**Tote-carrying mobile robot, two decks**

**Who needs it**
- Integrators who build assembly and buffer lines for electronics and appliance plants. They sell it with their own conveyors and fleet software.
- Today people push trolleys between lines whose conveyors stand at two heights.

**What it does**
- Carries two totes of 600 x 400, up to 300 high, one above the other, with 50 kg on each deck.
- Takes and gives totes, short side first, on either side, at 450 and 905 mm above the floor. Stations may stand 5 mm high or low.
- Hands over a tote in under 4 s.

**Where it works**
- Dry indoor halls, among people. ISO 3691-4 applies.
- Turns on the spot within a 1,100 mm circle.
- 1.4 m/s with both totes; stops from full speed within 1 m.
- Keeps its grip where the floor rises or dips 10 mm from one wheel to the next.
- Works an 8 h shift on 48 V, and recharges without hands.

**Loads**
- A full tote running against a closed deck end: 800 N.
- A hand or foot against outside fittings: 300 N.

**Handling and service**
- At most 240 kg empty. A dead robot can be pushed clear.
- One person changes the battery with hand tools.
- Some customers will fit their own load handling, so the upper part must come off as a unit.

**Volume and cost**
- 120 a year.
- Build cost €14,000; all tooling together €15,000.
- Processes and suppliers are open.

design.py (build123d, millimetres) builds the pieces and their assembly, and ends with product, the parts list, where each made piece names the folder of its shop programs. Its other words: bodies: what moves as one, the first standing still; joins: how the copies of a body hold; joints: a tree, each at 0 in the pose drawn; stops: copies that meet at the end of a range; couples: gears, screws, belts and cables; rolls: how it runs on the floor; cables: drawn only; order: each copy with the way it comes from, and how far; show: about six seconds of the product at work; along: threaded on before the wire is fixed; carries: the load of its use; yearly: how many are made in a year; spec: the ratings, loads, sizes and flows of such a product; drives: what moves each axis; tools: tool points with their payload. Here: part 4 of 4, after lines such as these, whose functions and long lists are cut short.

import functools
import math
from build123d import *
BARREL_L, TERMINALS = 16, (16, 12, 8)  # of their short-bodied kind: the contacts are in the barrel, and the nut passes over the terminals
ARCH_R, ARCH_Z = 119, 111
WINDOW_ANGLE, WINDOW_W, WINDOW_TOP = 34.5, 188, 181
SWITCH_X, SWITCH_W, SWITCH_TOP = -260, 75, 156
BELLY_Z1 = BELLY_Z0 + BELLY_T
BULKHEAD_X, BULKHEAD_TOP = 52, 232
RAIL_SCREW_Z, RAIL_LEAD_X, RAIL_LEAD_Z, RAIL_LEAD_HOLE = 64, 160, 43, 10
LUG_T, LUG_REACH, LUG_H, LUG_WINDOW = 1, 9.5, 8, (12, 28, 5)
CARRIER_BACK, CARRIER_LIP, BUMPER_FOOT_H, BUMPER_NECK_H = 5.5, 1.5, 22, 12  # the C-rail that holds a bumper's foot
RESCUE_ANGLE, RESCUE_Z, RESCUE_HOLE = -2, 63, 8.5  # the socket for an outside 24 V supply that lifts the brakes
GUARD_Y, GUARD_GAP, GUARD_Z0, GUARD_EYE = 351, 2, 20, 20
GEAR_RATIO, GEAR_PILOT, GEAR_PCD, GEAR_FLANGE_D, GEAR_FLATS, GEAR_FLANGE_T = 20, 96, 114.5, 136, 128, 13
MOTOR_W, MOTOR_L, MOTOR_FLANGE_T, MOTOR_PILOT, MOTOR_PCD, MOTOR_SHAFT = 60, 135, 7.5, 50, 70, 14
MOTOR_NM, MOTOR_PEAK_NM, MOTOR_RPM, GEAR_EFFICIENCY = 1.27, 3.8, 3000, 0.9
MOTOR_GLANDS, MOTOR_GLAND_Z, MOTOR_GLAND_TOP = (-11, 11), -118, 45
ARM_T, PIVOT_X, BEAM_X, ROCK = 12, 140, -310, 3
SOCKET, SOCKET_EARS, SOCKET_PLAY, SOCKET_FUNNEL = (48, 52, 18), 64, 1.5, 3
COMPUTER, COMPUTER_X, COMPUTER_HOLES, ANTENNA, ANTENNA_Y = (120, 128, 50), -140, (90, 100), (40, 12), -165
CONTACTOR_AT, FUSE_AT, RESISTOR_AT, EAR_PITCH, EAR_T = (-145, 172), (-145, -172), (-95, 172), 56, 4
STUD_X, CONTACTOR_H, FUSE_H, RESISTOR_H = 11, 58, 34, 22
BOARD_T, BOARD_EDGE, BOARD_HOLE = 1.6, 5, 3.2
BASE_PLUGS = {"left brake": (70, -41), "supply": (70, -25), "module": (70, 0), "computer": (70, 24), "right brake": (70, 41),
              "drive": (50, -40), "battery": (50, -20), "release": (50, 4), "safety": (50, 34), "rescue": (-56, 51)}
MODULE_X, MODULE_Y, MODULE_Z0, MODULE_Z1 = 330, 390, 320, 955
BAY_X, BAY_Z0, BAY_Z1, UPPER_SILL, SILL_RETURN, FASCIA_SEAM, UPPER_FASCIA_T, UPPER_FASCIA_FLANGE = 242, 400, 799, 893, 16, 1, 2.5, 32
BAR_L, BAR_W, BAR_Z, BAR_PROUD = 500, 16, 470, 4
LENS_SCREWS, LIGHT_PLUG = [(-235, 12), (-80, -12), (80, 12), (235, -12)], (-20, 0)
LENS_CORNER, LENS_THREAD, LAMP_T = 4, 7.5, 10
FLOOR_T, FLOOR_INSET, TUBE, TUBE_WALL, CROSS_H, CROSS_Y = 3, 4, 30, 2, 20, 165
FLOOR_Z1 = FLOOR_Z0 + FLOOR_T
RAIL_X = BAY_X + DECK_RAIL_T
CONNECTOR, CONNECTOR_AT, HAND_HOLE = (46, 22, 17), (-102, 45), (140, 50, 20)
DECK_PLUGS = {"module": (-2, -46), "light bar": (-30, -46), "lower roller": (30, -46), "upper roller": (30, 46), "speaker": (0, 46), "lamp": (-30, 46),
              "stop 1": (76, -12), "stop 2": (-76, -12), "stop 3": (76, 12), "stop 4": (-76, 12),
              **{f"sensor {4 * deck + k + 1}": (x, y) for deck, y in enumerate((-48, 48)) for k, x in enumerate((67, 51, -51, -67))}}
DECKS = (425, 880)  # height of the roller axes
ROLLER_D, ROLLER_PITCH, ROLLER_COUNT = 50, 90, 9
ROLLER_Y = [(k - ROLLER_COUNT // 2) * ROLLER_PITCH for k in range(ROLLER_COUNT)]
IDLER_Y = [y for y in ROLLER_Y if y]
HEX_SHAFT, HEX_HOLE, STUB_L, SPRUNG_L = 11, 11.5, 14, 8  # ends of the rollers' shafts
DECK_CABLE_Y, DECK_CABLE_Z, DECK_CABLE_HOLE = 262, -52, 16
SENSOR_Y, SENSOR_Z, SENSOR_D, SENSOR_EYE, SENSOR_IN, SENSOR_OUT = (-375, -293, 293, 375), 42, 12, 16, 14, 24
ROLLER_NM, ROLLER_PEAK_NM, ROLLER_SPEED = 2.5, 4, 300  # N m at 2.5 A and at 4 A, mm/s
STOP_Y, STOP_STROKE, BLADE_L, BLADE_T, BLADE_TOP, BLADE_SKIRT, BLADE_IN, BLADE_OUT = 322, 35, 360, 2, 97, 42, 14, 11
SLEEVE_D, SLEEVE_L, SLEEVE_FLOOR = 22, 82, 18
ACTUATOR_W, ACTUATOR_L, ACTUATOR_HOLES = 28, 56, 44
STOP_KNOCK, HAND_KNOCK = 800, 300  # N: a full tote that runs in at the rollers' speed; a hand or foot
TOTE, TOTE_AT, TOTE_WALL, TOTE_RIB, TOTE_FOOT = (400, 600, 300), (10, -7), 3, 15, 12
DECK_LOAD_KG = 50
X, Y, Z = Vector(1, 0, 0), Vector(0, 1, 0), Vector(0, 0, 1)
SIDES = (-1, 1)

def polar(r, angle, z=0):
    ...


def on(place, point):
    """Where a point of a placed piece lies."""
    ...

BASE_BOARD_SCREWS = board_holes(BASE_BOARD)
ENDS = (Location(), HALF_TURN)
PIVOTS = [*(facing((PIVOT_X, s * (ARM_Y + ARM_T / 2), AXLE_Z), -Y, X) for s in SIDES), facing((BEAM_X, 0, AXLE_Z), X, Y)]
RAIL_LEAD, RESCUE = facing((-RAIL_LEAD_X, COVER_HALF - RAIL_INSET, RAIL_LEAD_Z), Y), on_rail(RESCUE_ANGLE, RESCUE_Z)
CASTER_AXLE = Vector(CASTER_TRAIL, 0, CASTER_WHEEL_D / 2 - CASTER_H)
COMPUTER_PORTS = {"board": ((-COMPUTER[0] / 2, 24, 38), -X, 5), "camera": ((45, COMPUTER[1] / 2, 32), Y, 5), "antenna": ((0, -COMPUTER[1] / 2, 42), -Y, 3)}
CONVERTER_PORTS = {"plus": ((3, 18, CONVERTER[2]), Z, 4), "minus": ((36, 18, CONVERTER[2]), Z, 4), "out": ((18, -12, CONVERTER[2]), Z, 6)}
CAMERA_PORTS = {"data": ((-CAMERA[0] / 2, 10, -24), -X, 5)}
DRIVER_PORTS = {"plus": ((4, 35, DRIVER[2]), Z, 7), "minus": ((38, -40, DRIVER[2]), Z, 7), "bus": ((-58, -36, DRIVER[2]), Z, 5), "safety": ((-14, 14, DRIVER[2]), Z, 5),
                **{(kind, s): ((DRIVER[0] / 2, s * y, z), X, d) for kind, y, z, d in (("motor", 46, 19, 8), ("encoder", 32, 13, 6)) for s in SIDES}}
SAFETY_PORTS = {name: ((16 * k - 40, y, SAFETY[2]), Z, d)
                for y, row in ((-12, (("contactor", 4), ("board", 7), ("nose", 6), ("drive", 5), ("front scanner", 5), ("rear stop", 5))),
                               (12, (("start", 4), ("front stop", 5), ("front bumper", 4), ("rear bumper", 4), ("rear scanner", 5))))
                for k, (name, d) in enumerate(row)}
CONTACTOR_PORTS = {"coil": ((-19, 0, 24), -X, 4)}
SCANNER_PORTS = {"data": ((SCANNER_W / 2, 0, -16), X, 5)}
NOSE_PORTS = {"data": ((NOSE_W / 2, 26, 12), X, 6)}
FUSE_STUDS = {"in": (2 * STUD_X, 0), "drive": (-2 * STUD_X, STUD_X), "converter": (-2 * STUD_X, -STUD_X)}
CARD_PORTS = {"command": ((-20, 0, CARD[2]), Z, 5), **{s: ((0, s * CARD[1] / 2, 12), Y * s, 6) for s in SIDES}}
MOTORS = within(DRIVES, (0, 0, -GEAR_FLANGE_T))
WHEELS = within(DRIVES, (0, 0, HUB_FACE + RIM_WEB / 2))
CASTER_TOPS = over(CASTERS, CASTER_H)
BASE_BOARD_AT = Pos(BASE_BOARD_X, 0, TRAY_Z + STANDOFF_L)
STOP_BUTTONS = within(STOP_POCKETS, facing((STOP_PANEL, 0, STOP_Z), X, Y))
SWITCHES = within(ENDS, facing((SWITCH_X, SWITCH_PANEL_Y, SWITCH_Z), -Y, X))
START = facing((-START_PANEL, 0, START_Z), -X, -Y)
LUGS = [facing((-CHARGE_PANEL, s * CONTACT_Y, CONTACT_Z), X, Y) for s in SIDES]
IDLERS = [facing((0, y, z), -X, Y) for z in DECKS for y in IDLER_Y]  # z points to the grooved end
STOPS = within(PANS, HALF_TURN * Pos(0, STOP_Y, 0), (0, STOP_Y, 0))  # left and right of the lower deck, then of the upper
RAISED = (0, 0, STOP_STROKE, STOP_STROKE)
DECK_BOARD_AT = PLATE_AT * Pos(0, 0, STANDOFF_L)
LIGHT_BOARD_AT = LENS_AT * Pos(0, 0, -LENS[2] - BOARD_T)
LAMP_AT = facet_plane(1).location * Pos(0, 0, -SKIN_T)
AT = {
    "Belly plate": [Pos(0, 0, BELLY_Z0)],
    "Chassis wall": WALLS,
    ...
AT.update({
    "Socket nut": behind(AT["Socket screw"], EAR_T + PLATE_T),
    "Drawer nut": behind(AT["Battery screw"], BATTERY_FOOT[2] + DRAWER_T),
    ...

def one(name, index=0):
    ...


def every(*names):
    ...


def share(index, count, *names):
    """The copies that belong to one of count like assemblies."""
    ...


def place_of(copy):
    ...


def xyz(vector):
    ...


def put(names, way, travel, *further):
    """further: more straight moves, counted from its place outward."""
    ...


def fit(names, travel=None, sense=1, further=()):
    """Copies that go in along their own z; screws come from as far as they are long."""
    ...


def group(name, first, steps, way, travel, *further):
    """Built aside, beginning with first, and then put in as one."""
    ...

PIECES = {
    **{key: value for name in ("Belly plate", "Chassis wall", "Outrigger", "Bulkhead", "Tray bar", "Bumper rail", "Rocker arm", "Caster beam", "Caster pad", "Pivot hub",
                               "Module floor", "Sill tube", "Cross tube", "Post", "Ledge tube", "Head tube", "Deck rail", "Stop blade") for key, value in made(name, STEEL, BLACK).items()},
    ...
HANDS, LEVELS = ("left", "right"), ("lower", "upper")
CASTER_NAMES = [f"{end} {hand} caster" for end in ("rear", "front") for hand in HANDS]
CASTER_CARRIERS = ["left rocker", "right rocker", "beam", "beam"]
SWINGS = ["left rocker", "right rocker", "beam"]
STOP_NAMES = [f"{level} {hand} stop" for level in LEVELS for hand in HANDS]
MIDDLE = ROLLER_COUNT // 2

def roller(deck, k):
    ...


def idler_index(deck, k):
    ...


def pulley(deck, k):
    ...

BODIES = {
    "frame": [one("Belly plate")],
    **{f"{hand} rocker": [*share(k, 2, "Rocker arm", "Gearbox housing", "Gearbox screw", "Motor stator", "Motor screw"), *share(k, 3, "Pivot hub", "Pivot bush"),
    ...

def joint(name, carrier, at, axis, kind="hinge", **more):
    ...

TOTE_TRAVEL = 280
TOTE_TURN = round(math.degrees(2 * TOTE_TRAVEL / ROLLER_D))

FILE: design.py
JOINTS = [
    # The suspension swings where the floor dips or rises.
    *(joint(name, "frame", pivot.position, Plane(pivot).z_dir, range=[-ROCK, ROCK], holds_by="load") for name, pivot in zip(SWINGS, PIVOTS)),
    *(joint(f"{hand} wheel", f"{hand} rocker", wheel.position, -Y) for hand, wheel in zip(HANDS, WHEELS)),
    *(joint(f"{hand} rotor", f"{hand} rocker", motor.position, -Y) for hand, motor in zip(HANDS, MOTORS)),
    *(joint(f"{name} swivel", carrier, on(top, (0, 0, -12)), Z) for name, carrier, top in zip(CASTER_NAMES, CASTER_CARRIERS, CASTER_TOPS)),
    *(joint(name, f"{name} swivel", on(top, CASTER_AXLE), -Y) for name, top in zip(CASTER_NAMES, CASTER_TOPS)),
    *(joint(roller(deck, k), "frame", (0, y, z), X) for deck, z in enumerate(DECKS) for k, y in enumerate(ROLLER_Y)),
    *(joint(name, "frame", on(stop, (0, 0, SLEEVE_L)), Z, "slide", range=[-lift, STOP_STROKE - lift]) for name, stop, lift in zip(STOP_NAMES, STOPS, RAISED)),
    joint("tote", "frame", AT["Tote"][0].position, -Y, "slide", range=[0, MODULE_Y + TOTE[1] / 2 + 20], loose=True, after={"upper left stop": -STOP_STROKE}),
]

COUPLES = [
    *({"follows": f"{hand} rotor", "drive": f"{hand} wheel", "ratio": GEAR_RATIO, "between": share(k, 2, "Gearbox sun", "Gearbox hub"), "unit": True} for k, hand in enumerate(HANDS)),
    *({"follows": roller(deck, k), "drive": roller(deck, k - step), "between": [pulley(deck, k), pulley(deck, k - step)], "belt": one("Round belt", deck * len(IDLER_Y) + min(k, k - step))}
      for deck in range(2) for step in SIDES for k in range(MIDDLE + step, MIDDLE + step * (MIDDLE + 1), step)),
]


def joined(kind, names, to, among=slice(None)):
    """Each copy of these pieces with the copy of the other piece that it belongs to."""
    hosts = every(to)[among]
    return [[one(name, k), hosts[k * len(hosts) // len(AT[name])], kind] for name in names for k in range(len(AT[name]))]


NUT_OUTRIGGERS, ON_TRAY = (3, 2, 0, 1), len(BASE_BOARD_SCREWS)
JOINS = [
    # MIG welds
    *joined("weld", ["Chassis wall", "Outrigger", "Bulkhead", "Bumper rail"], "Belly plate"),
    *([one("Outrigger", k), one("Chassis wall", wall), "weld"] for k, wall in enumerate((0, 1, 1, 0))),
    *([wall, copy, "weld"] for wall in every("Chassis wall") for copy in every("Bulkhead", "Tray bar")),
    *([arm, copy, "weld"] for arm, copy in zip(every("Rocker arm", "Caster beam"), every("Pivot hub"))),
    *([arm, copy, "weld"] for arm, copy in zip(every("Rocker arm", "Caster beam", "Caster beam"), every("Caster pad"))),
    *joined("weld", ["Sill tube", "Cross tube"], "Module floor"),
    *([cross, sill, "weld"] for cross in every("Cross tube") for sill in every("Sill tube")),
    *joined("weld", ["Post"], "Sill tube"), *joined("weld", ["Post"], "Head tube"), *joined("weld", ["Ledge tube"], "Post"),
    # TIG corner welds, ground flush
    [one("Skin cap"), one("Front skin"), "weld"], [one("Skin cap", 1), one("Rear skin"), "weld"],
    *([nut, host, "press"] for nut, host in zip(every("Chassis nut"), [*every("Chassis wall") * 2, *(one("Outrigger", k) for k in NUT_OUTRIGGERS)])),
    *joined("press", ["Cover nut", "Bracket nut"], "Chassis wall"), *joined("press", ["Socket nut"], "Bulkhead"), *joined("press", ["Drawer nut"], "Battery drawer"),
    *joined("press", ["Nose nut"], "Nose bracket"), *joined("press", ["Floor nut"], "Module floor"), *joined("press", ["Card nut"], "Gear plate"),
    *joined("press", ["Rail nut", "Pan nut", "Guide nut"], "Deck rail"), *joined("press", ["Fascia nut"], "Deck rail", slice(2, 4)), *joined("press", ["Bridge nut"], "Stop bridge"),
    # Rivet nuts are pulled up until they fold behind the wall
    *joined("crimp", ["Liner nut"], "Post"), *joined("crimp", ["Plate nut"], "Post", slice(2)), *joined("crimp", ["Cap nut"], "Head tube"),
    *([nut, host, "crimp"] for nut, host in zip(every("Deck nut"), [*(one("Sill tube", k) for k in (1, 1, 0, 0)), *(one("Ledge tube", k) for k in (3, 2, 1, 0))])),
    *([standoff, one("Electronics tray" if k < ON_TRAY else "Gear plate"), "press"] for k, standoff in enumerate(every("Standoff"))),
    # Inserts are knurled and melted in
    *joined("press", ["Sill insert"], "Switch pocket"),
    *([insert, every("Stop pocket", "Charge pocket")[k // 2], "press"] for k, insert in enumerate(every("Foot insert"))),
    *joined("press", ["Pivot bush"], "Pivot hub"), *joined("overmould", ["Wheel tread"], "Wheel rim"),
    *([one("Dowel", k), one("Support", 2 * k), "press"] for k in range(2)), *joined("press", ["Seat dowel"], "Bearing seat"),
    *joined("glue", ["Loom cone"], "Top disc"),  # a bead of sealant, which keeps spills out of the base
    *joined("glue", ["Buffer"], "Belly plate"), *joined("glue", ["Lens tape", "Signal lamp"], "Front skin"), *joined("glue", ["Lens tape"], "Light lens"),
    [one("Antenna"), one("Scanner bracket"), "glue"], [one("Loom connector"), one("Module floor"), "glue"],
    *([reflector, one("Deck rail", k // len(SENSOR_Y) * 2), "glue"] for k, reflector in enumerate(every("Reflector"))),
]

WHEEL_DRIVE = {"rated": round(MOTOR_NM * GEAR_RATIO * GEAR_EFFICIENCY), "peak": round(MOTOR_PEAK_NM * GEAR_RATIO * GEAR_EFFICIENCY), "speed": MOTOR_RPM * 6 / GEAR_RATIO, "brake": True}
DRIVEN = [
    *({"joint": f"{hand} wheel", "by": share(k, 2, "Motor stator", "Motor rotor"), **WHEEL_DRIVE} for k, hand in enumerate(HANDS)),
    *({"joint": roller(deck, MIDDLE), "by": share(deck, 2, "Motor roller core", "Motor roller tube"), "rated": ROLLER_NM, "peak": ROLLER_PEAK_NM,
       "speed": round(math.degrees(2 * ROLLER_SPEED / ROLLER_D))} for deck in range(2)),
    # A stop has no brake of its own: its lead screw locks itself
    *({"joint": name, "by": share(k, 4, "Actuator case", "Actuator rod"), "rated": 50, "peak": 80, "speed": 40, "brake": True} for k, name in enumerate(STOP_NAMES)),
]


def caster_steps(k):
    """The bolts pass beside the wheels."""
    bolts = share(k, 4, "Caster bolt")
    return [*put(share(k, 4, "Caster plate", "Caster fork", "Caster wheels"), -Z, 120),
            *(step for i, s in enumerate(SIDES) for step in fit(bolts[i::2], further=[Y * s * 15, -Z * 100]))]


def pivot_steps(k):
    """Bushes, seats and pin go onto a welded arm."""
    axis = Plane(PIVOTS[k]).z_dir
    return [*fit(share(k, 3, "Pivot bush"), 25), *put(one("Bearing seat", 2 * k), -axis, 30), *put(one("Bearing seat", 2 * k + 1), axis, 30),
            *put(share(k, 3, "Seat dowel"), -Z, 20), *put(one("Pivot pin", k), axis, 110)]


def seat_steps(k):
    """The seats slide on their pin until their dowels have found the belly plate's holes; then they are screwed down, and the pin is locked."""
    return [*fit(share(k, 3, "Seat screw")), *fit(share(k, 3, "Pin screw"))]


def rocker_steps(k):
    out = Y * SIDES[k]
    bogie = group(f"{HANDS[k]} bogie", one("Rocker arm", k), [
        *put(one("Pivot hub", k), out, 50), *put(one("Caster pad", k), -out, 30), *pivot_steps(k), *caster_steps(k),
        *put(share(k, 2, "Gearbox housing", "Gearbox hub", "Gearbox sun"), -out, 80), *fit(share(k, 2, "Gearbox screw")),
        *put(share(k, 2, "Motor stator", "Motor rotor"), -out, 50), *fit(share(k, 2, "Motor screw"))], Z, 280)
    wheel = group(f"{HANDS[k]} tyre", one("Wheel rim", k), [{"put": [one("Wheel tread", k)], "in_place": "poured"}], out, 90)
    return [*bogie, *seat_steps(k), *wheel, *fit(share(k, 2, "Wheel screw"))]


def wall_steps(k):
    return group(f"{HANDS[k]} wall", one("Chassis wall", k), fit([*every("Chassis nut")[k:4:2], *share(k, 2, "Cover nut", "Bracket nut")], 10), Y * SIDES[k], 40)


def bumper_steps(k):
    return [*put(share(k, 2, "Bumper carrier", "Bumper edge"), X * SIDES[k], 350), *fit(share(k, 2, "Bumper screw")), *fit(share(k, 2, "Bumper grommet"), 10, -1)]


def rail_steps(k):
    """A rail gets its nuts and feet."""
    return [*fit([*share(k, 4, "Rail nut", "Pan nut", "Guide nut"), *(share(k - 2, 2, "Fascia nut") if k > 1 else [])], 10),
            *put(share(k, 4, "Deck foot"), X * -SIDES[k % 2], 20), *fit(share(k, 4, "Deck foot screw"))]


def deck_steps(deck):
    """The rollers' shafts stand in the first rail's holes while the second is screwed on; the belts go over their sprung ends afterwards.
    The finished deck is lowered between the posts until it stands on its four feet."""
    level, ends, pan = LEVELS[deck], (2 * deck, 2 * deck + 1), one(("Lower pan", "Deck pan")[deck])
    screws = share(deck, 2, "Bridge screw")
    rear, front = ([screw for screw in screws if place_of(screw).position.X * s < 0] for s in SIDES)
    bridges = [step for k in ends for step in group(f"bridge {k + 1}", one("Stop bridge", k), fit(share(k, 4, "Bridge nut"), 10), -X, 30)]
    idlers = [step for k in range(len(IDLER_Y)) for step in put(share(deck * len(IDLER_Y) + k, len(IDLERS), "Roller shaft", "Roller tube"), -X, 30)]
    on_pan = [step for k in ends for step in (
        *put(share(k, 4, "Actuator case", "Actuator rod"), Z, 30), *put(share(k, 4, "Stop sleeve"), Z, 30), *fit(share(k, 4, "Actuator screw", "Sleeve screw")))]
    built = group(f"{level} deck", one("Deck rail", ends[0]), [
        *rail_steps(ends[0]), *bridges, *fit(rear), *idlers, *put(share(deck, 2, "Motor roller core", "Motor roller tube"), -X, 30),
        *group(f"{level} front rail", one("Deck rail", ends[1]), rail_steps(ends[1]), -X, 50), *fit(front),
        *({"put": [belt], "in_place": "threaded"} for belt in share(deck, 2, "Round belt")), *fit(share(deck, 2, "Roller nut"), 16),
        *group(f"{level} pan", pan, on_pan, -Z, 150), *fit(share(deck, 2, "Pan screw")),
        *put(share(deck, 2, "Stop rod"), Z, 80), *put(share(deck, 2, "Stop blade"), Z, 50), *fit(share(deck, 2, "Blade screw")),
        *put(share(deck, 2, "Reflector"), -X, 10), *put(one(f"{level.title()} guide"), -X, 30), *put(one(f"{level.title()} guide", 1), X, 30),
        *fit(share(deck, 2, "Guide screw")), *fit(share(deck, 2, "Rail grommet"), 10)], Z, 650)
    return [*built, *fit(share(deck, 2, "Deck washer"), 10), *fit(share(deck, 2, "Deck screw")), *fit(share(deck, 2, "Tote sensor"), 20), *fit(share(deck, 2, "Sensor nut"), 25)]


def device_steps(copy, nut):
    return [*fit([copy], BARREL_L + TERMINALS[2] + 5), *fit([one("Button nut", nut)], BARREL_L + TERMINALS[2])]


def corner_steps(k):
    """Scanner and the two pockets at one end of the base."""
    side = Y * SIDES[k]
    return [*group(f"scanner {k + 1}", one("Scanner bracket", k), [*put(one("Scanner", k), -Z, 20), *fit(share(k, 2, "Scanner screw"))], Z, 130), *fit(share(k, 2, "Bracket screw")),
            *group(f"switch {k + 1}", one("Switch pocket", k), [*fit(share(k, 2, "Sill insert"), 10), *device_steps(one("Rotary switch", k), 2 + k)], side, 100),
            *fit(share(k, 2, "Sill screw"), further=[-side * 45, Z * 250]),
            *group(f"stop {k + 1}", one("Stop pocket", k), [*fit(share(k, 3, "Foot insert"), 12), *device_steps(one("Stop button", k), k)], Z, 230), *fit(share(k, 3, "Foot screw"))]


def window_steps(k):
    out = polar(1, 180 * (k + 1) + WINDOW_ANGLE)
    return [*put(one("Scanner window", k), out, 40), *put(one("Window strip", k), out, 40), *fit(share(k, 2, "Strip screw"))]


MODULE_STEPS = [
    *fit(every("Floor nut"), 10), *put(every("Sill tube"), Z, 40), *put(every("Cross tube"), Z, 40), *put(every("Post"), Z, 40), *put(every("Ledge tube"), Z, 40),
    *put(one("Head tube"), -X, 40), *put(one("Head tube", 1), X, 40), *fit(every("Liner nut", "Plate nut", "Cap nut", "Deck nut"), 16),
    *fit(every("Loom grommet", "Loom connector"), 10),
    *deck_steps(0), *put(one("Liner"), X, 30), *put(one("Liner", 1), -X, 30), *fit(every("Liner screw")), *deck_steps(1),
    *group("gear plate", one("Gear plate"), [*fit(every("Standoff")[ON_TRAY:], 12, -1), *fit(every("Card nut"), 10), *put(every("Deck board", "Roller driver", "Speaker"), -X, 30),
                                             *fit([*every("Board screw")[ON_TRAY:], *every("Card screw")])], -X, 60), *fit(every("Plate screw")),
    *put([one("Lower fascia"), one("Upper fascia")], -Y, 50), *put([one("Lower fascia", 1), one("Upper fascia", 1)], Y, 50),
    *group("front end", one("Front skin"), [*put(one("Skin cap"), Z, 20), *fit(share(0, 2, "Cap grommet"), 10), *put(every("Lens tape"), X, 10),
                                            *put(every("Light lens", "Signal lamp"), X, 40), *put(one("Light board"), X, 30), *fit(every("Lens screw"))], -X, 120),
    *group("rear end", one("Rear skin"), [*put(one("Skin cap", 1), Z, 20), *fit(share(1, 2, "Cap grommet"), 10)], X, 120),
    *fit(every("Skin screw")), *fit(every("Cap screw"), 25), *fit(every("Fascia screw")),
]
ORDER = [
    # chassis
    {"put": [one("Belly plate")]}, *put(every("Bumper rail"), Z, 220), *group("bulkhead", one("Bulkhead"), fit(every("Socket nut"), 10), Z, 220),
    *wall_steps(0), *put(every("Tray bar"), Y, 40), *wall_steps(1),
    *(step for k, nut in zip(NUT_OUTRIGGERS, share(1, 2, "Chassis nut")) for step in group(f"outrigger {k + 1}", one("Outrigger", k), fit([nut], 10), Z, 220)),
    *put(every("Buffer"), Z, 30), *fit(every("Power edging", "Signal edging", "Motor edging", "Outrigger edging"), 10), *bumper_steps(0), *bumper_steps(1),
    *group("front axle", one("Caster beam"), [*put(one("Pivot hub", 2), X, 50), *put(share(1, 2, "Caster pad"), -Z, 30), *pivot_steps(2)], Z, 48, -X * 250), *seat_steps(2),
    *window_steps(0), *window_steps(1),
    # running gear and fittings
    *rocker_steps(0), *rocker_steps(1), *caster_steps(2), *caster_steps(3), *corner_steps(0), *corner_steps(1), *put(one("Antenna"), Z, 20),
    *group("charger", one("Charge pocket"), [*fit(share(2, 3, "Foot insert"), 12), *fit(every("Charge contact"), 40), *fit(every("Contact screw")),
                                             *fit(every("Cable lug"), 30), *fit(every("Lug screw")), *device_steps(one("Start button"), 4)], Z, 230),
    *fit(share(2, 3, "Foot screw")), *fit(every("Rescue socket"), 20), *fit(every("Rescue nut"), 11, further=[Z * 20, -X * 60]),
    # electrics of the base
    *(step for k, s in enumerate(SIDES) for inward in [(Y * -s * 20, Z * 200)]
      for step in (*fit(share(k, 2, "Battery socket"), 30, further=inward), *fit(share(k, 2, "Socket screw"), SOCKET[2] + 8, further=inward))),
    *put(every("Servo drive", "Contactor", "Fuse holder", "Precharge resistor", "Safety controller", "Converter"), Z, 220), *fit(every("Drive screw", "Ear screw")),
    *group("tray", one("Electronics tray"), [*fit(every("Standoff")[:ON_TRAY], 12, -1), *put(one("Computer"), Z, 40), *put(one("Camera"), -Z, 20), *fit(every("Unit screw")),
                                             *put(one("Base board"), Z, 30), *fit(every("Board screw")[:ON_TRAY])], Z, 170), *fit(every("Tray screw")),
    *group("nose", one("Nose bracket"), [*fit(every("Nose nut"), 10), *put(one("Nose scanner"), Z, 20), *fit(every("Nose screw"))], -Y, 32, Z * 70), *fit(every("Nose bracket screw")),
    *put(one("Wheel cover"), -Y, 270), *put(one("Wheel cover", 1), Y, 270), *fit(every("Wheel cover screw")),
    *group("drawer", one("Battery drawer"), [*fit(every("Drawer nut"), 10), *(step for k, s in enumerate(SIDES) for step in put(share(k, 2, "Slide track", "Slide runner"), Y * s, 20)),
                                             *fit(every("Drawer screw")), *put(one("Battery shelf"), -Z, 110), *fit(every("Track screw"))], Z, 45, X * 450),
    *fit(every("Shelf screw")), *put(one("Battery"), X, 450), *fit(every("Battery screw")),
    # covers, disc and supports
    *put(one("Front cover"), -X, 480), *put(one("Rear cover"), X, 480), *fit(every("Cover screw")), *put(every("Disc spacer"), Z, 20),
    *group("disc", one("Top disc"), [*put(every("Support", "Loom cone"), Z, 30), *fit(every("Support screw")), *put(every("Dowel"), Z, 20)], Z, 80), *fit(every("Disc screw")),
    # The module is built on a bench, and goes on and comes off as one.
    *group("module", one("Module floor"), MODULE_STEPS, Z, 40), *fit(every("Module washer"), 140), *fit(every("Module screw"), 150),
    *put(one("Tote"), Z, 80),
]

# Supply rails, and what hangs on them:
#   48 V: battery -> left socket -> fuse holder. Behind its 60 A fuse: contactor -> servo drive (30 A a channel) -> both wheel motors (10 A rated, 30 A peak), on 6 mm2;
#     encoders and Hall sensors go to the same drive. A 100 ohm resistor across the contactor charges the drive's capacitors first, so the contacts close on a few volts.
#     Behind its 15 A fuse: the converter, on 2.5 mm2. The charging contacts go through the right socket to the pack's charge port, which its protection board keeps
#     dead until a charger is there; the front rotary switch wakes that board. Its gauge reports charge, current, temperature and the charger on CAN.
#   24 V, 15 A: converter -> base board, whose six fuses lie under the front cover: each deck's roller and stops (5 A each, on 8 A contacts and 9 A pins); the computer,
#     which feeds the camera (3 A); the safety controller, which feeds scanners, contactor, relays and brakes (3 A); the logic of drive and module (2 A); brake release (2 A).
#   Stop circuit, 24 V, in the safety controller alone. Inputs, each on its own lead: both contacts of each stop button, with test pulses; both bumpers, with their end
#     resistors; the nose scanner's two OSSDs; the window scanners' halt fields; the start button; the drive's encoder outputs, by which it picks the nose scanner's field.
#     Through the base board come the release switch's break contact and the guided relays' break contacts; from the contactor, its mirror contact.
#     Outputs, tested for shorts: both channels of safe torque off, the contactor, the brakes (0.4 A each), and two relays in series for each deck.
#     On a stop the decks drop at once and the motors brake at 1.5 m/s2; after 1.2 s, or at once if the speed does not fall, torque, contactor and brake supply go off.
#     From 1.4 m/s, to which the drive is set, that takes 0.83 m, and the nose scanner's field then reaches 1 m past the bumper, over the whole width. Only the start button resets a stop button or bumper.
#     The bumpers' travel covers docking, at 0.15 m/s; the robot reverses no faster, and starts at 1 m/s2, a third of what would lift its front casters.
#   Brakes: the rear rotary switch changes them over from the safety controller (run) to the release supply (push), and its second contact then holds the drives off.
#     The release supply is the robot's 24 V or, through a diode, an outside 24 V on the rescue socket; no controller lies in that path.
#   Deck board, 24 V, two rails of 5 A: two drive cards (0 to 10 V speed, 24 V run and reverse) -> motor rollers (2.5 A rated, 4 A peak); four H-bridges -> stop actuators
#     (0.3 A each, behind 1 A fuses), whose signal contacts tell which stops are up; eight tote sensors; switched outputs for light bar, lamp and speaker.
#   5 V, 1 A: made on the deck board, for its controller, CAN transceiver and the speaker.
# The leads are tied through the holes in walls, tray and gear plate, and end in keyed plugs or lugs. The ties, and the plugs on the leads, are left out


def lead(d, colour, *route, end_on=None):
    """A cable along straight runs between the points, with bends of three diameters; end_on: the body of its last run."""
    points = [Vector(p) for p in route]
    ways = [(b - a).normalized() for a, b in zip(points, points[1:])]
    through = [(points[0], ways[0])]
    for point, before, after in zip(points[1:], ways, ways[1:]):
        back = 3.1 * d * math.tan(math.radians(before.get_angle(after) / 2))
        through += [(point - before * back, before), (point + after * back, after)]
    through += [(points[-1], ways[-1])]
    bodies = ["frame"] * (len(through) - 2) + [end_on or "frame"] * 2
    return {"d": d, "finish": f"{colour} rubber", "through": [[body, xyz(p), xyz(way)] for body, (p, way) in zip(bodies, through)]}


def pair(*route):
    return [lead(2, colour, *(Vector(p) + Z * s * 1.5 for p in route)) for colour, s in zip(("red", "black"), SIDES)]


def port(unit, places, name, index=0):
    return on(AT[unit][index], places[name][0])


def rising(at, z):
    """A point, and the one at that height over it."""
    x, y, _ = at
    return Vector(at), Vector(x, y, z)


def from_base(plug, z):
    return rising(on(BASE_BOARD_AT, (*BASE_PLUGS[plug], BOARD_T)), z)


def from_deck(plug, x):
    at = on(DECK_BOARD_AT, (*DECK_PLUGS[plug], BOARD_T))
    return at, Vector(x, at.Y, at.Z)


def from_safety(name, z):
    return rising(port("Safety controller", SAFETY_PORTS, name), z)


def stud(at, offset, height, z):
    return rising((at[0] + offset[0], at[1] + offset[1], BELLY_Z1 + height), z)


def to_device(place, z):
    """Down from that height into the terminals of a button or switch."""
    return reversed(rising(on(place, (0, TERMINALS[1] / 2, -BARREL_L - TERMINALS[2] / 2)), z))


def into(unit, places, name, run, index=0):
    """The last straight run of a lead, into a unit's socket."""
    point, way, _ = places[name]
    return on(AT[unit][index], Vector(point) + way * run), port(unit, places, name, index)


def motor_leads(k):
    s, rocker, leads = SIDES[k], f"{HANDS[k]} rocker", []
    for kind, colour, x in zip(("motor", "encoder"), ("orange", "green"), MOTOR_GLANDS):
        start, gland = port("Servo drive", DRIVER_PORTS, (kind, s)), on(MOTORS[k], (-s * x, MOTOR_GLAND_TOP, MOTOR_GLAND_Z))
        leads += [lead(DRIVER_PORTS[kind, s][2], colour, start, start + X * 22, (x - 12, s * 78, start.Z + 8), (x, s * 78, 96), (x, s * 78, 204), (x, gland.Y, 204), gland, end_on=rocker)]
    brake = on(MOTORS[k], (0, MOTOR_W / 2, -90))
    plug, above = from_base(f"{HANDS[k]} brake", 178)
    return [*leads, lead(4, "grey", plug, above, (above.X, s * 94, 178), (0, s * 94, 178), (0, s * 94, 204), (0, brake.Y, 204), brake, end_on=rocker)]


def deck_leads(deck):
    z, toward = DECKS[deck], -SIDES[deck]
    edge, face = (port("Roller driver", CARD_PORTS, name, deck) for name in (-toward, "command"))
    leads = [lead(6, "black", (-BAY_X - STUB_L, 0, z), (edge.X, 0, z), (edge.X, -60, z), (edge.X, edge.Y, z + toward * 62), edge),
             lead(5, "grey", *from_deck(f"{LEVELS[deck]} roller", -320), (-320, face.Y, face.Z), face)]
    for k, s in enumerate(SIDES):
        low = z + DECK_CABLE_Z
        plug, before = from_deck(f"stop {2 * deck + k + 1}", -308)
        leads += [lead(4, "black", (-ACTUATOR_W / 2, s * STOP_Y, low), (-50, s * STOP_Y, low), (-95, s * DECK_CABLE_Y, low), (-308, s * DECK_CABLE_Y, low),
                       (-308, s * 255, plug.Z), before, plug)]
    for k, y in enumerate(SENSOR_Y):
        plug, before = from_deck(f"sensor {len(SENSOR_Y) * deck + k + 1}", -302)
        knee = (-302, plug.Y, plug.Z - toward * (130 - abs(plug.Y)))
        leads += [lead(4, "yellow", (-RAIL_X - SENSOR_OUT, y, z + SENSOR_Z), (-302, y, z + SENSOR_Z), knee, before, plug)]
    return leads


PLUG_X, LOOM_Z = BULKHEAD_X - SOCKET[2], FLOOR_Z1 + CONNECTOR[2] / 2
LUG_ENDS = [on(lug, (0, LUG_REACH, LUG_H)) for lug in LUGS]
LOOM_ENDS = [Vector(CONNECTOR_AT[0] + s * CONNECTOR[0] / 2, CONNECTOR_AT[1], LOOM_Z) for s in SIDES]
BUMPER_ENDS = [on(end * RAIL_LEAD, (0, 0, CARRIER_BACK)) for end in ENDS]
STUD_SIDES = [Vector(CONTACTOR_AT[0] + s * STUD_X, CONTACTOR_AT[1] + 4, BELLY_Z1 + CONTACTOR_H - 5) for s in SIDES]
CABLES = [
    # 48 V
    lead(7, "red", (PLUG_X, -58, 122), (-123, -58, 122), *reversed(stud(FUSE_AT, FUSE_STUDS["in"], FUSE_H, 122))),
    lead(7, "red", *stud(FUSE_AT, FUSE_STUDS["drive"], FUSE_H, 122), (-170, 125, 122), *reversed(stud(CONTACTOR_AT, (-STUD_X, 0), CONTACTOR_H, 122))),
    lead(7, "red", *stud(CONTACTOR_AT, (STUD_X, 0), CONTACTOR_H, 116), *into("Servo drive", DRIVER_PORTS, "plus", 57)),
    lead(7, "black", (PLUG_X, -58, 100), (-40, -58, 100), *into("Servo drive", DRIVER_PORTS, "minus", 41)),
    *(lead(3, "red", *stud(RESISTOR_AT, (0, s * STUD_X), RESISTOR_H, end.Z), (-115, y, end.Z), (end.X, y, end.Z), end)
      for s, y, end in zip(SIDES, (188, 198), reversed(STUD_SIDES))),
    lead(4, "red", *stud(FUSE_AT, FUSE_STUDS["converter"], FUSE_H, 96), *into("Converter", CONVERTER_PORTS, "plus", 29)),
    lead(4, "black", (PLUG_X, -68, 110), (-134, -68, 110), *into("Converter", CONVERTER_PORTS, "minus", 43)),
    lead(6, "red", LUG_ENDS[0], (-397, LUG_ENDS[0].Y, LUG_ENDS[0].Z), (-397, 8, 168), (-397, 100, 168), (-28, 100, 168), (-28, 100, 122), (-28, 58, 122), (PLUG_X, 58, 122)),
    lead(6, "black", LUG_ENDS[1], (-397, LUG_ENDS[1].Y, LUG_ENDS[1].Z), (-397, 100, 157), (-38, 100, 157), (-38, 100, 104), (-38, 58, 104), (PLUG_X, 58, 104)),
    lead(4, "grey", (PLUG_X, -44, 111), (-182, -44, 111), (-182, -135, 111), (-182, -190, 150), (-235, -190, 150), *to_device(SWITCHES[0], 150)),
    *motor_leads(0), *motor_leads(1),
    # 24 V and data of the base
    lead(6, "blue", *from_base("supply", 209), (-152, -80, 209), *into("Converter", CONVERTER_PORTS, "out", 142)),
    lead(5, "grey", *from_base("computer", 190), port("Computer", COMPUTER_PORTS, "board")),
    lead(5, "violet", *from_base("drive", 192), (-255, -82, 192), (-255, -82, 105), *into("Servo drive", DRIVER_PORTS, "bus", 46)),
    lead(4, "violet", *from_base("battery", 202), (-255, -94, 202), (-255, -94, 131), (-45, -94, 131), (-28, -68, 131), (PLUG_X, -68, 131)),
    lead(5, "green", *reversed(into("Camera", CAMERA_PORTS, "data", 40)), (-95, 84, 126), *into("Computer", COMPUTER_PORTS, "camera", 20)),
    lead(3, "black", on(AT["Antenna"][0], (ANTENNA[0] / 2, 0, 5)), (-280, ANTENNA_Y, 216), (-240, ANTENNA_Y, 194), *into("Computer", COMPUTER_PORTS, "antenna", 101)),
    lead(5, "grey", *from_base("release", 207), (-215, 40, 207), (-140, 60, 207), (-140, 172, 207), (120, 172, 207), (170, 172, 180), (-SWITCH_X, 172, 180), *to_device(SWITCHES[1], 180)),
    lead(4, "grey", *from_base("rescue", 192), (-410, 48, 192), (-410, 48, 115), (-385, 45, RESCUE_Z), on(RESCUE, (0, 0, -60)), on(RESCUE, (0, 0, -13))),
    # stop circuit
    lead(7, "yellow", *from_base("safety", 200), (-172, 90, 200), (-172, 200, 200), *reversed(from_safety("board", 200))),
    lead(6, "yellow", *from_safety("nose", 211), (-160, 200, 211), (-160, 72, 213), *into("Nose scanner", NOSE_PORTS, "data", 40)),
    lead(5, "yellow", *from_safety("drive", 194), (-152, 200, 194), (-152, 82, 194), (-152, 82, 100), *into("Servo drive", DRIVER_PORTS, "safety", 41)),
    lead(4, "yellow", *from_safety("contactor", 156), (-188, 215, 156), (-188, 215, 55), *into("Contactor", CONTACTOR_PORTS, "coil", 24)),
    lead(4, "yellow", *from_safety("start", 176), (-400, 96, 176), (-404, 40, 222), *to_device(START, 222)),
    lead(5, "yellow", *from_safety("front stop", 165), (-215, 302, 165), *to_device(STOP_BUTTONS[0], 165)),
    lead(5, "yellow", *from_safety("rear stop", 213), (-108, 200, 213), (-108, -185, 213), (120, -185, 213), (170, -185, 180), (262, -185, 180), *to_device(STOP_BUTTONS[1], 180)),
    lead(5, "yellow", *from_safety("front scanner", 213), (-122, 200, 213), (-122, -130, 213), (-122, -185, 184), (-240, -185, 184), *into("Scanner", SCANNER_PORTS, "data", 45)),
    lead(5, "yellow", *from_safety("rear scanner", 196), (-100, 268, 196), (-60, 188, 196), (240, 188, 192), *into("Scanner", SCANNER_PORTS, "data", 45, 1)),
    lead(4, "yellow", *from_safety("front bumper", 156), (-RAIL_LEAD_X, 318, 156), (-RAIL_LEAD_X, 318, RAIL_LEAD_Z), BUMPER_ENDS[0]),
    lead(4, "yellow", *from_safety("rear bumper", 213), (-96, 270, 213), (-96, -172, 213), (RAIL_LEAD_X, -172, 213), (RAIL_LEAD_X, -326, 213), (RAIL_LEAD_X, -326, RAIL_LEAD_Z), BUMPER_ENDS[1]),
    # module loom: up through the cone to its connector; on along the floor, through the front sill tube and up the front wall
    lead(9, "black", *from_base("module", 226), (0, 0, 226), (0, 0, LOOM_Z), LOOM_ENDS[1] + X * 30, LOOM_ENDS[1]),
    lead(9, "black", LOOM_ENDS[0], LOOM_ENDS[0] - X * 30, (-215, 0, FLOOR_Z1 + TUBE / 2), (-306, 0, FLOOR_Z1 + TUBE / 2), (-304, 50, 420), (-304, 50, 490), (-318, 2, 550), *reversed(from_deck("module", -318))),
    *deck_leads(0), *deck_leads(1),
    lead(4, "white", *from_deck("light bar", -303), (-296, -LIGHT_PLUG[0], BAR_Z), on(LIGHT_BOARD_AT, (*LIGHT_PLUG, 0))),
    *pair(*from_deck("lamp", -313), (-313, 120, 700), (-296, 200, 720), on(LAMP_AT, (0, 0, -LAMP_T - 20)), on(LAMP_AT, (0, 0, -LAMP_T))),
    *pair(*from_deck("speaker", -325), (-325, -150, 674), (-297, -235, 674), on(AT["Speaker"][0], (-55, 0, 12)), on(AT["Speaker"][0], (-30, 0, 12))),
]

product = {
    "name": "Two-level roller robot",
    "yearly": 120,
    "pieces": PIECES,
    "bodies": BODIES,
    "joins": JOINS,
    "joints": JOINTS,
    "stops": [*({"joint": name, "at": s * ROCK, "between": [arm, buffer]} for name, arm, buffer in zip(SWINGS, every("Rocker arm", "Caster beam"), every("Buffer")) for s in SIDES),
              *({"joint": name, "at": end - lift, "between": share(k, 4, "Actuator rod", "Actuator case")} for k, (name, lift) in enumerate(zip(STOP_NAMES, RAISED)) for end in (0, STOP_STROKE))],
    "couples": COUPLES,
    "drives": DRIVEN,
    "rolls": {"along": [-1, 0, 0], "wheels": [*([f"{hand} wheel", one("Wheel tread", k)] for k, hand in enumerate(HANDS)), *([name, one("Caster wheels", k)] for k, name in enumerate(CASTER_NAMES))]},
    # The load stands on the rollers; its middle is given on the rail that bears them
    "tools": [{"on": one("Deck rail", 2 * deck), "at": [0, 0, z + ROLLER_D / 2 + TOTE[2] / 2], "payload_kg": DECK_LOAD_KG} for deck, z in enumerate(DECKS)],
    # Seven rollers bear a tote; its weight is put on the six idlers among them
    "carries": [{"on": [one("Roller tube", idler_index(deck, k)) for k in range(1, ROLLER_COUNT - 1) if k != MIDDLE], "newtons": 10 * DECK_LOAD_KG} for deck in range(2)],
    "cables": CABLES,
    "order": ORDER,
    "show": [{"move": {"roll": 600}, "seconds": 1.5}, {"light": True, "seconds": 0.3}, {"move": {"upper left stop": -STOP_STROKE, "upper right stop": -STOP_STROKE}, "seconds": 0.9},
             {"move": {"upper rollers": TOTE_TURN, "lower rollers": -TOTE_TURN, "tote": TOTE_TRAVEL}, "seconds": 1.5},
             {"move": {"upper rollers": 0, "lower rollers": 0, "tote": 0}, "seconds": 1.5},
             {"move": {"upper left stop": 0, "upper right stop": 0, "lower left stop": STOP_STROKE, "lower right stop": STOP_STROKE}, "seconds": 0.9}],
    "spec": {"grams": 200000, "volts": 48, "watts": 950, "run_hours": 8,
             "loads": [{"on": one("Stop blade", 2), "newtons": STOP_KNOCK, "way": [0, -1, 0]},
                       {"on": one("Stop button"), "newtons": HAND_KNOCK, "way": xyz(-Plane(STOP_BUTTONS[0]).z_dir)},
                       {"on": one("Charge contact"), "newtons": HAND_KNOCK, "way": [1, 0, 0]},
                       {"on": one("Wheel cover"), "newtons": HAND_KNOCK, "way": [0, 1, 0], "at": [0, -GUARD_Y, ARCH_Z + GUARD_EYE]}]},
}
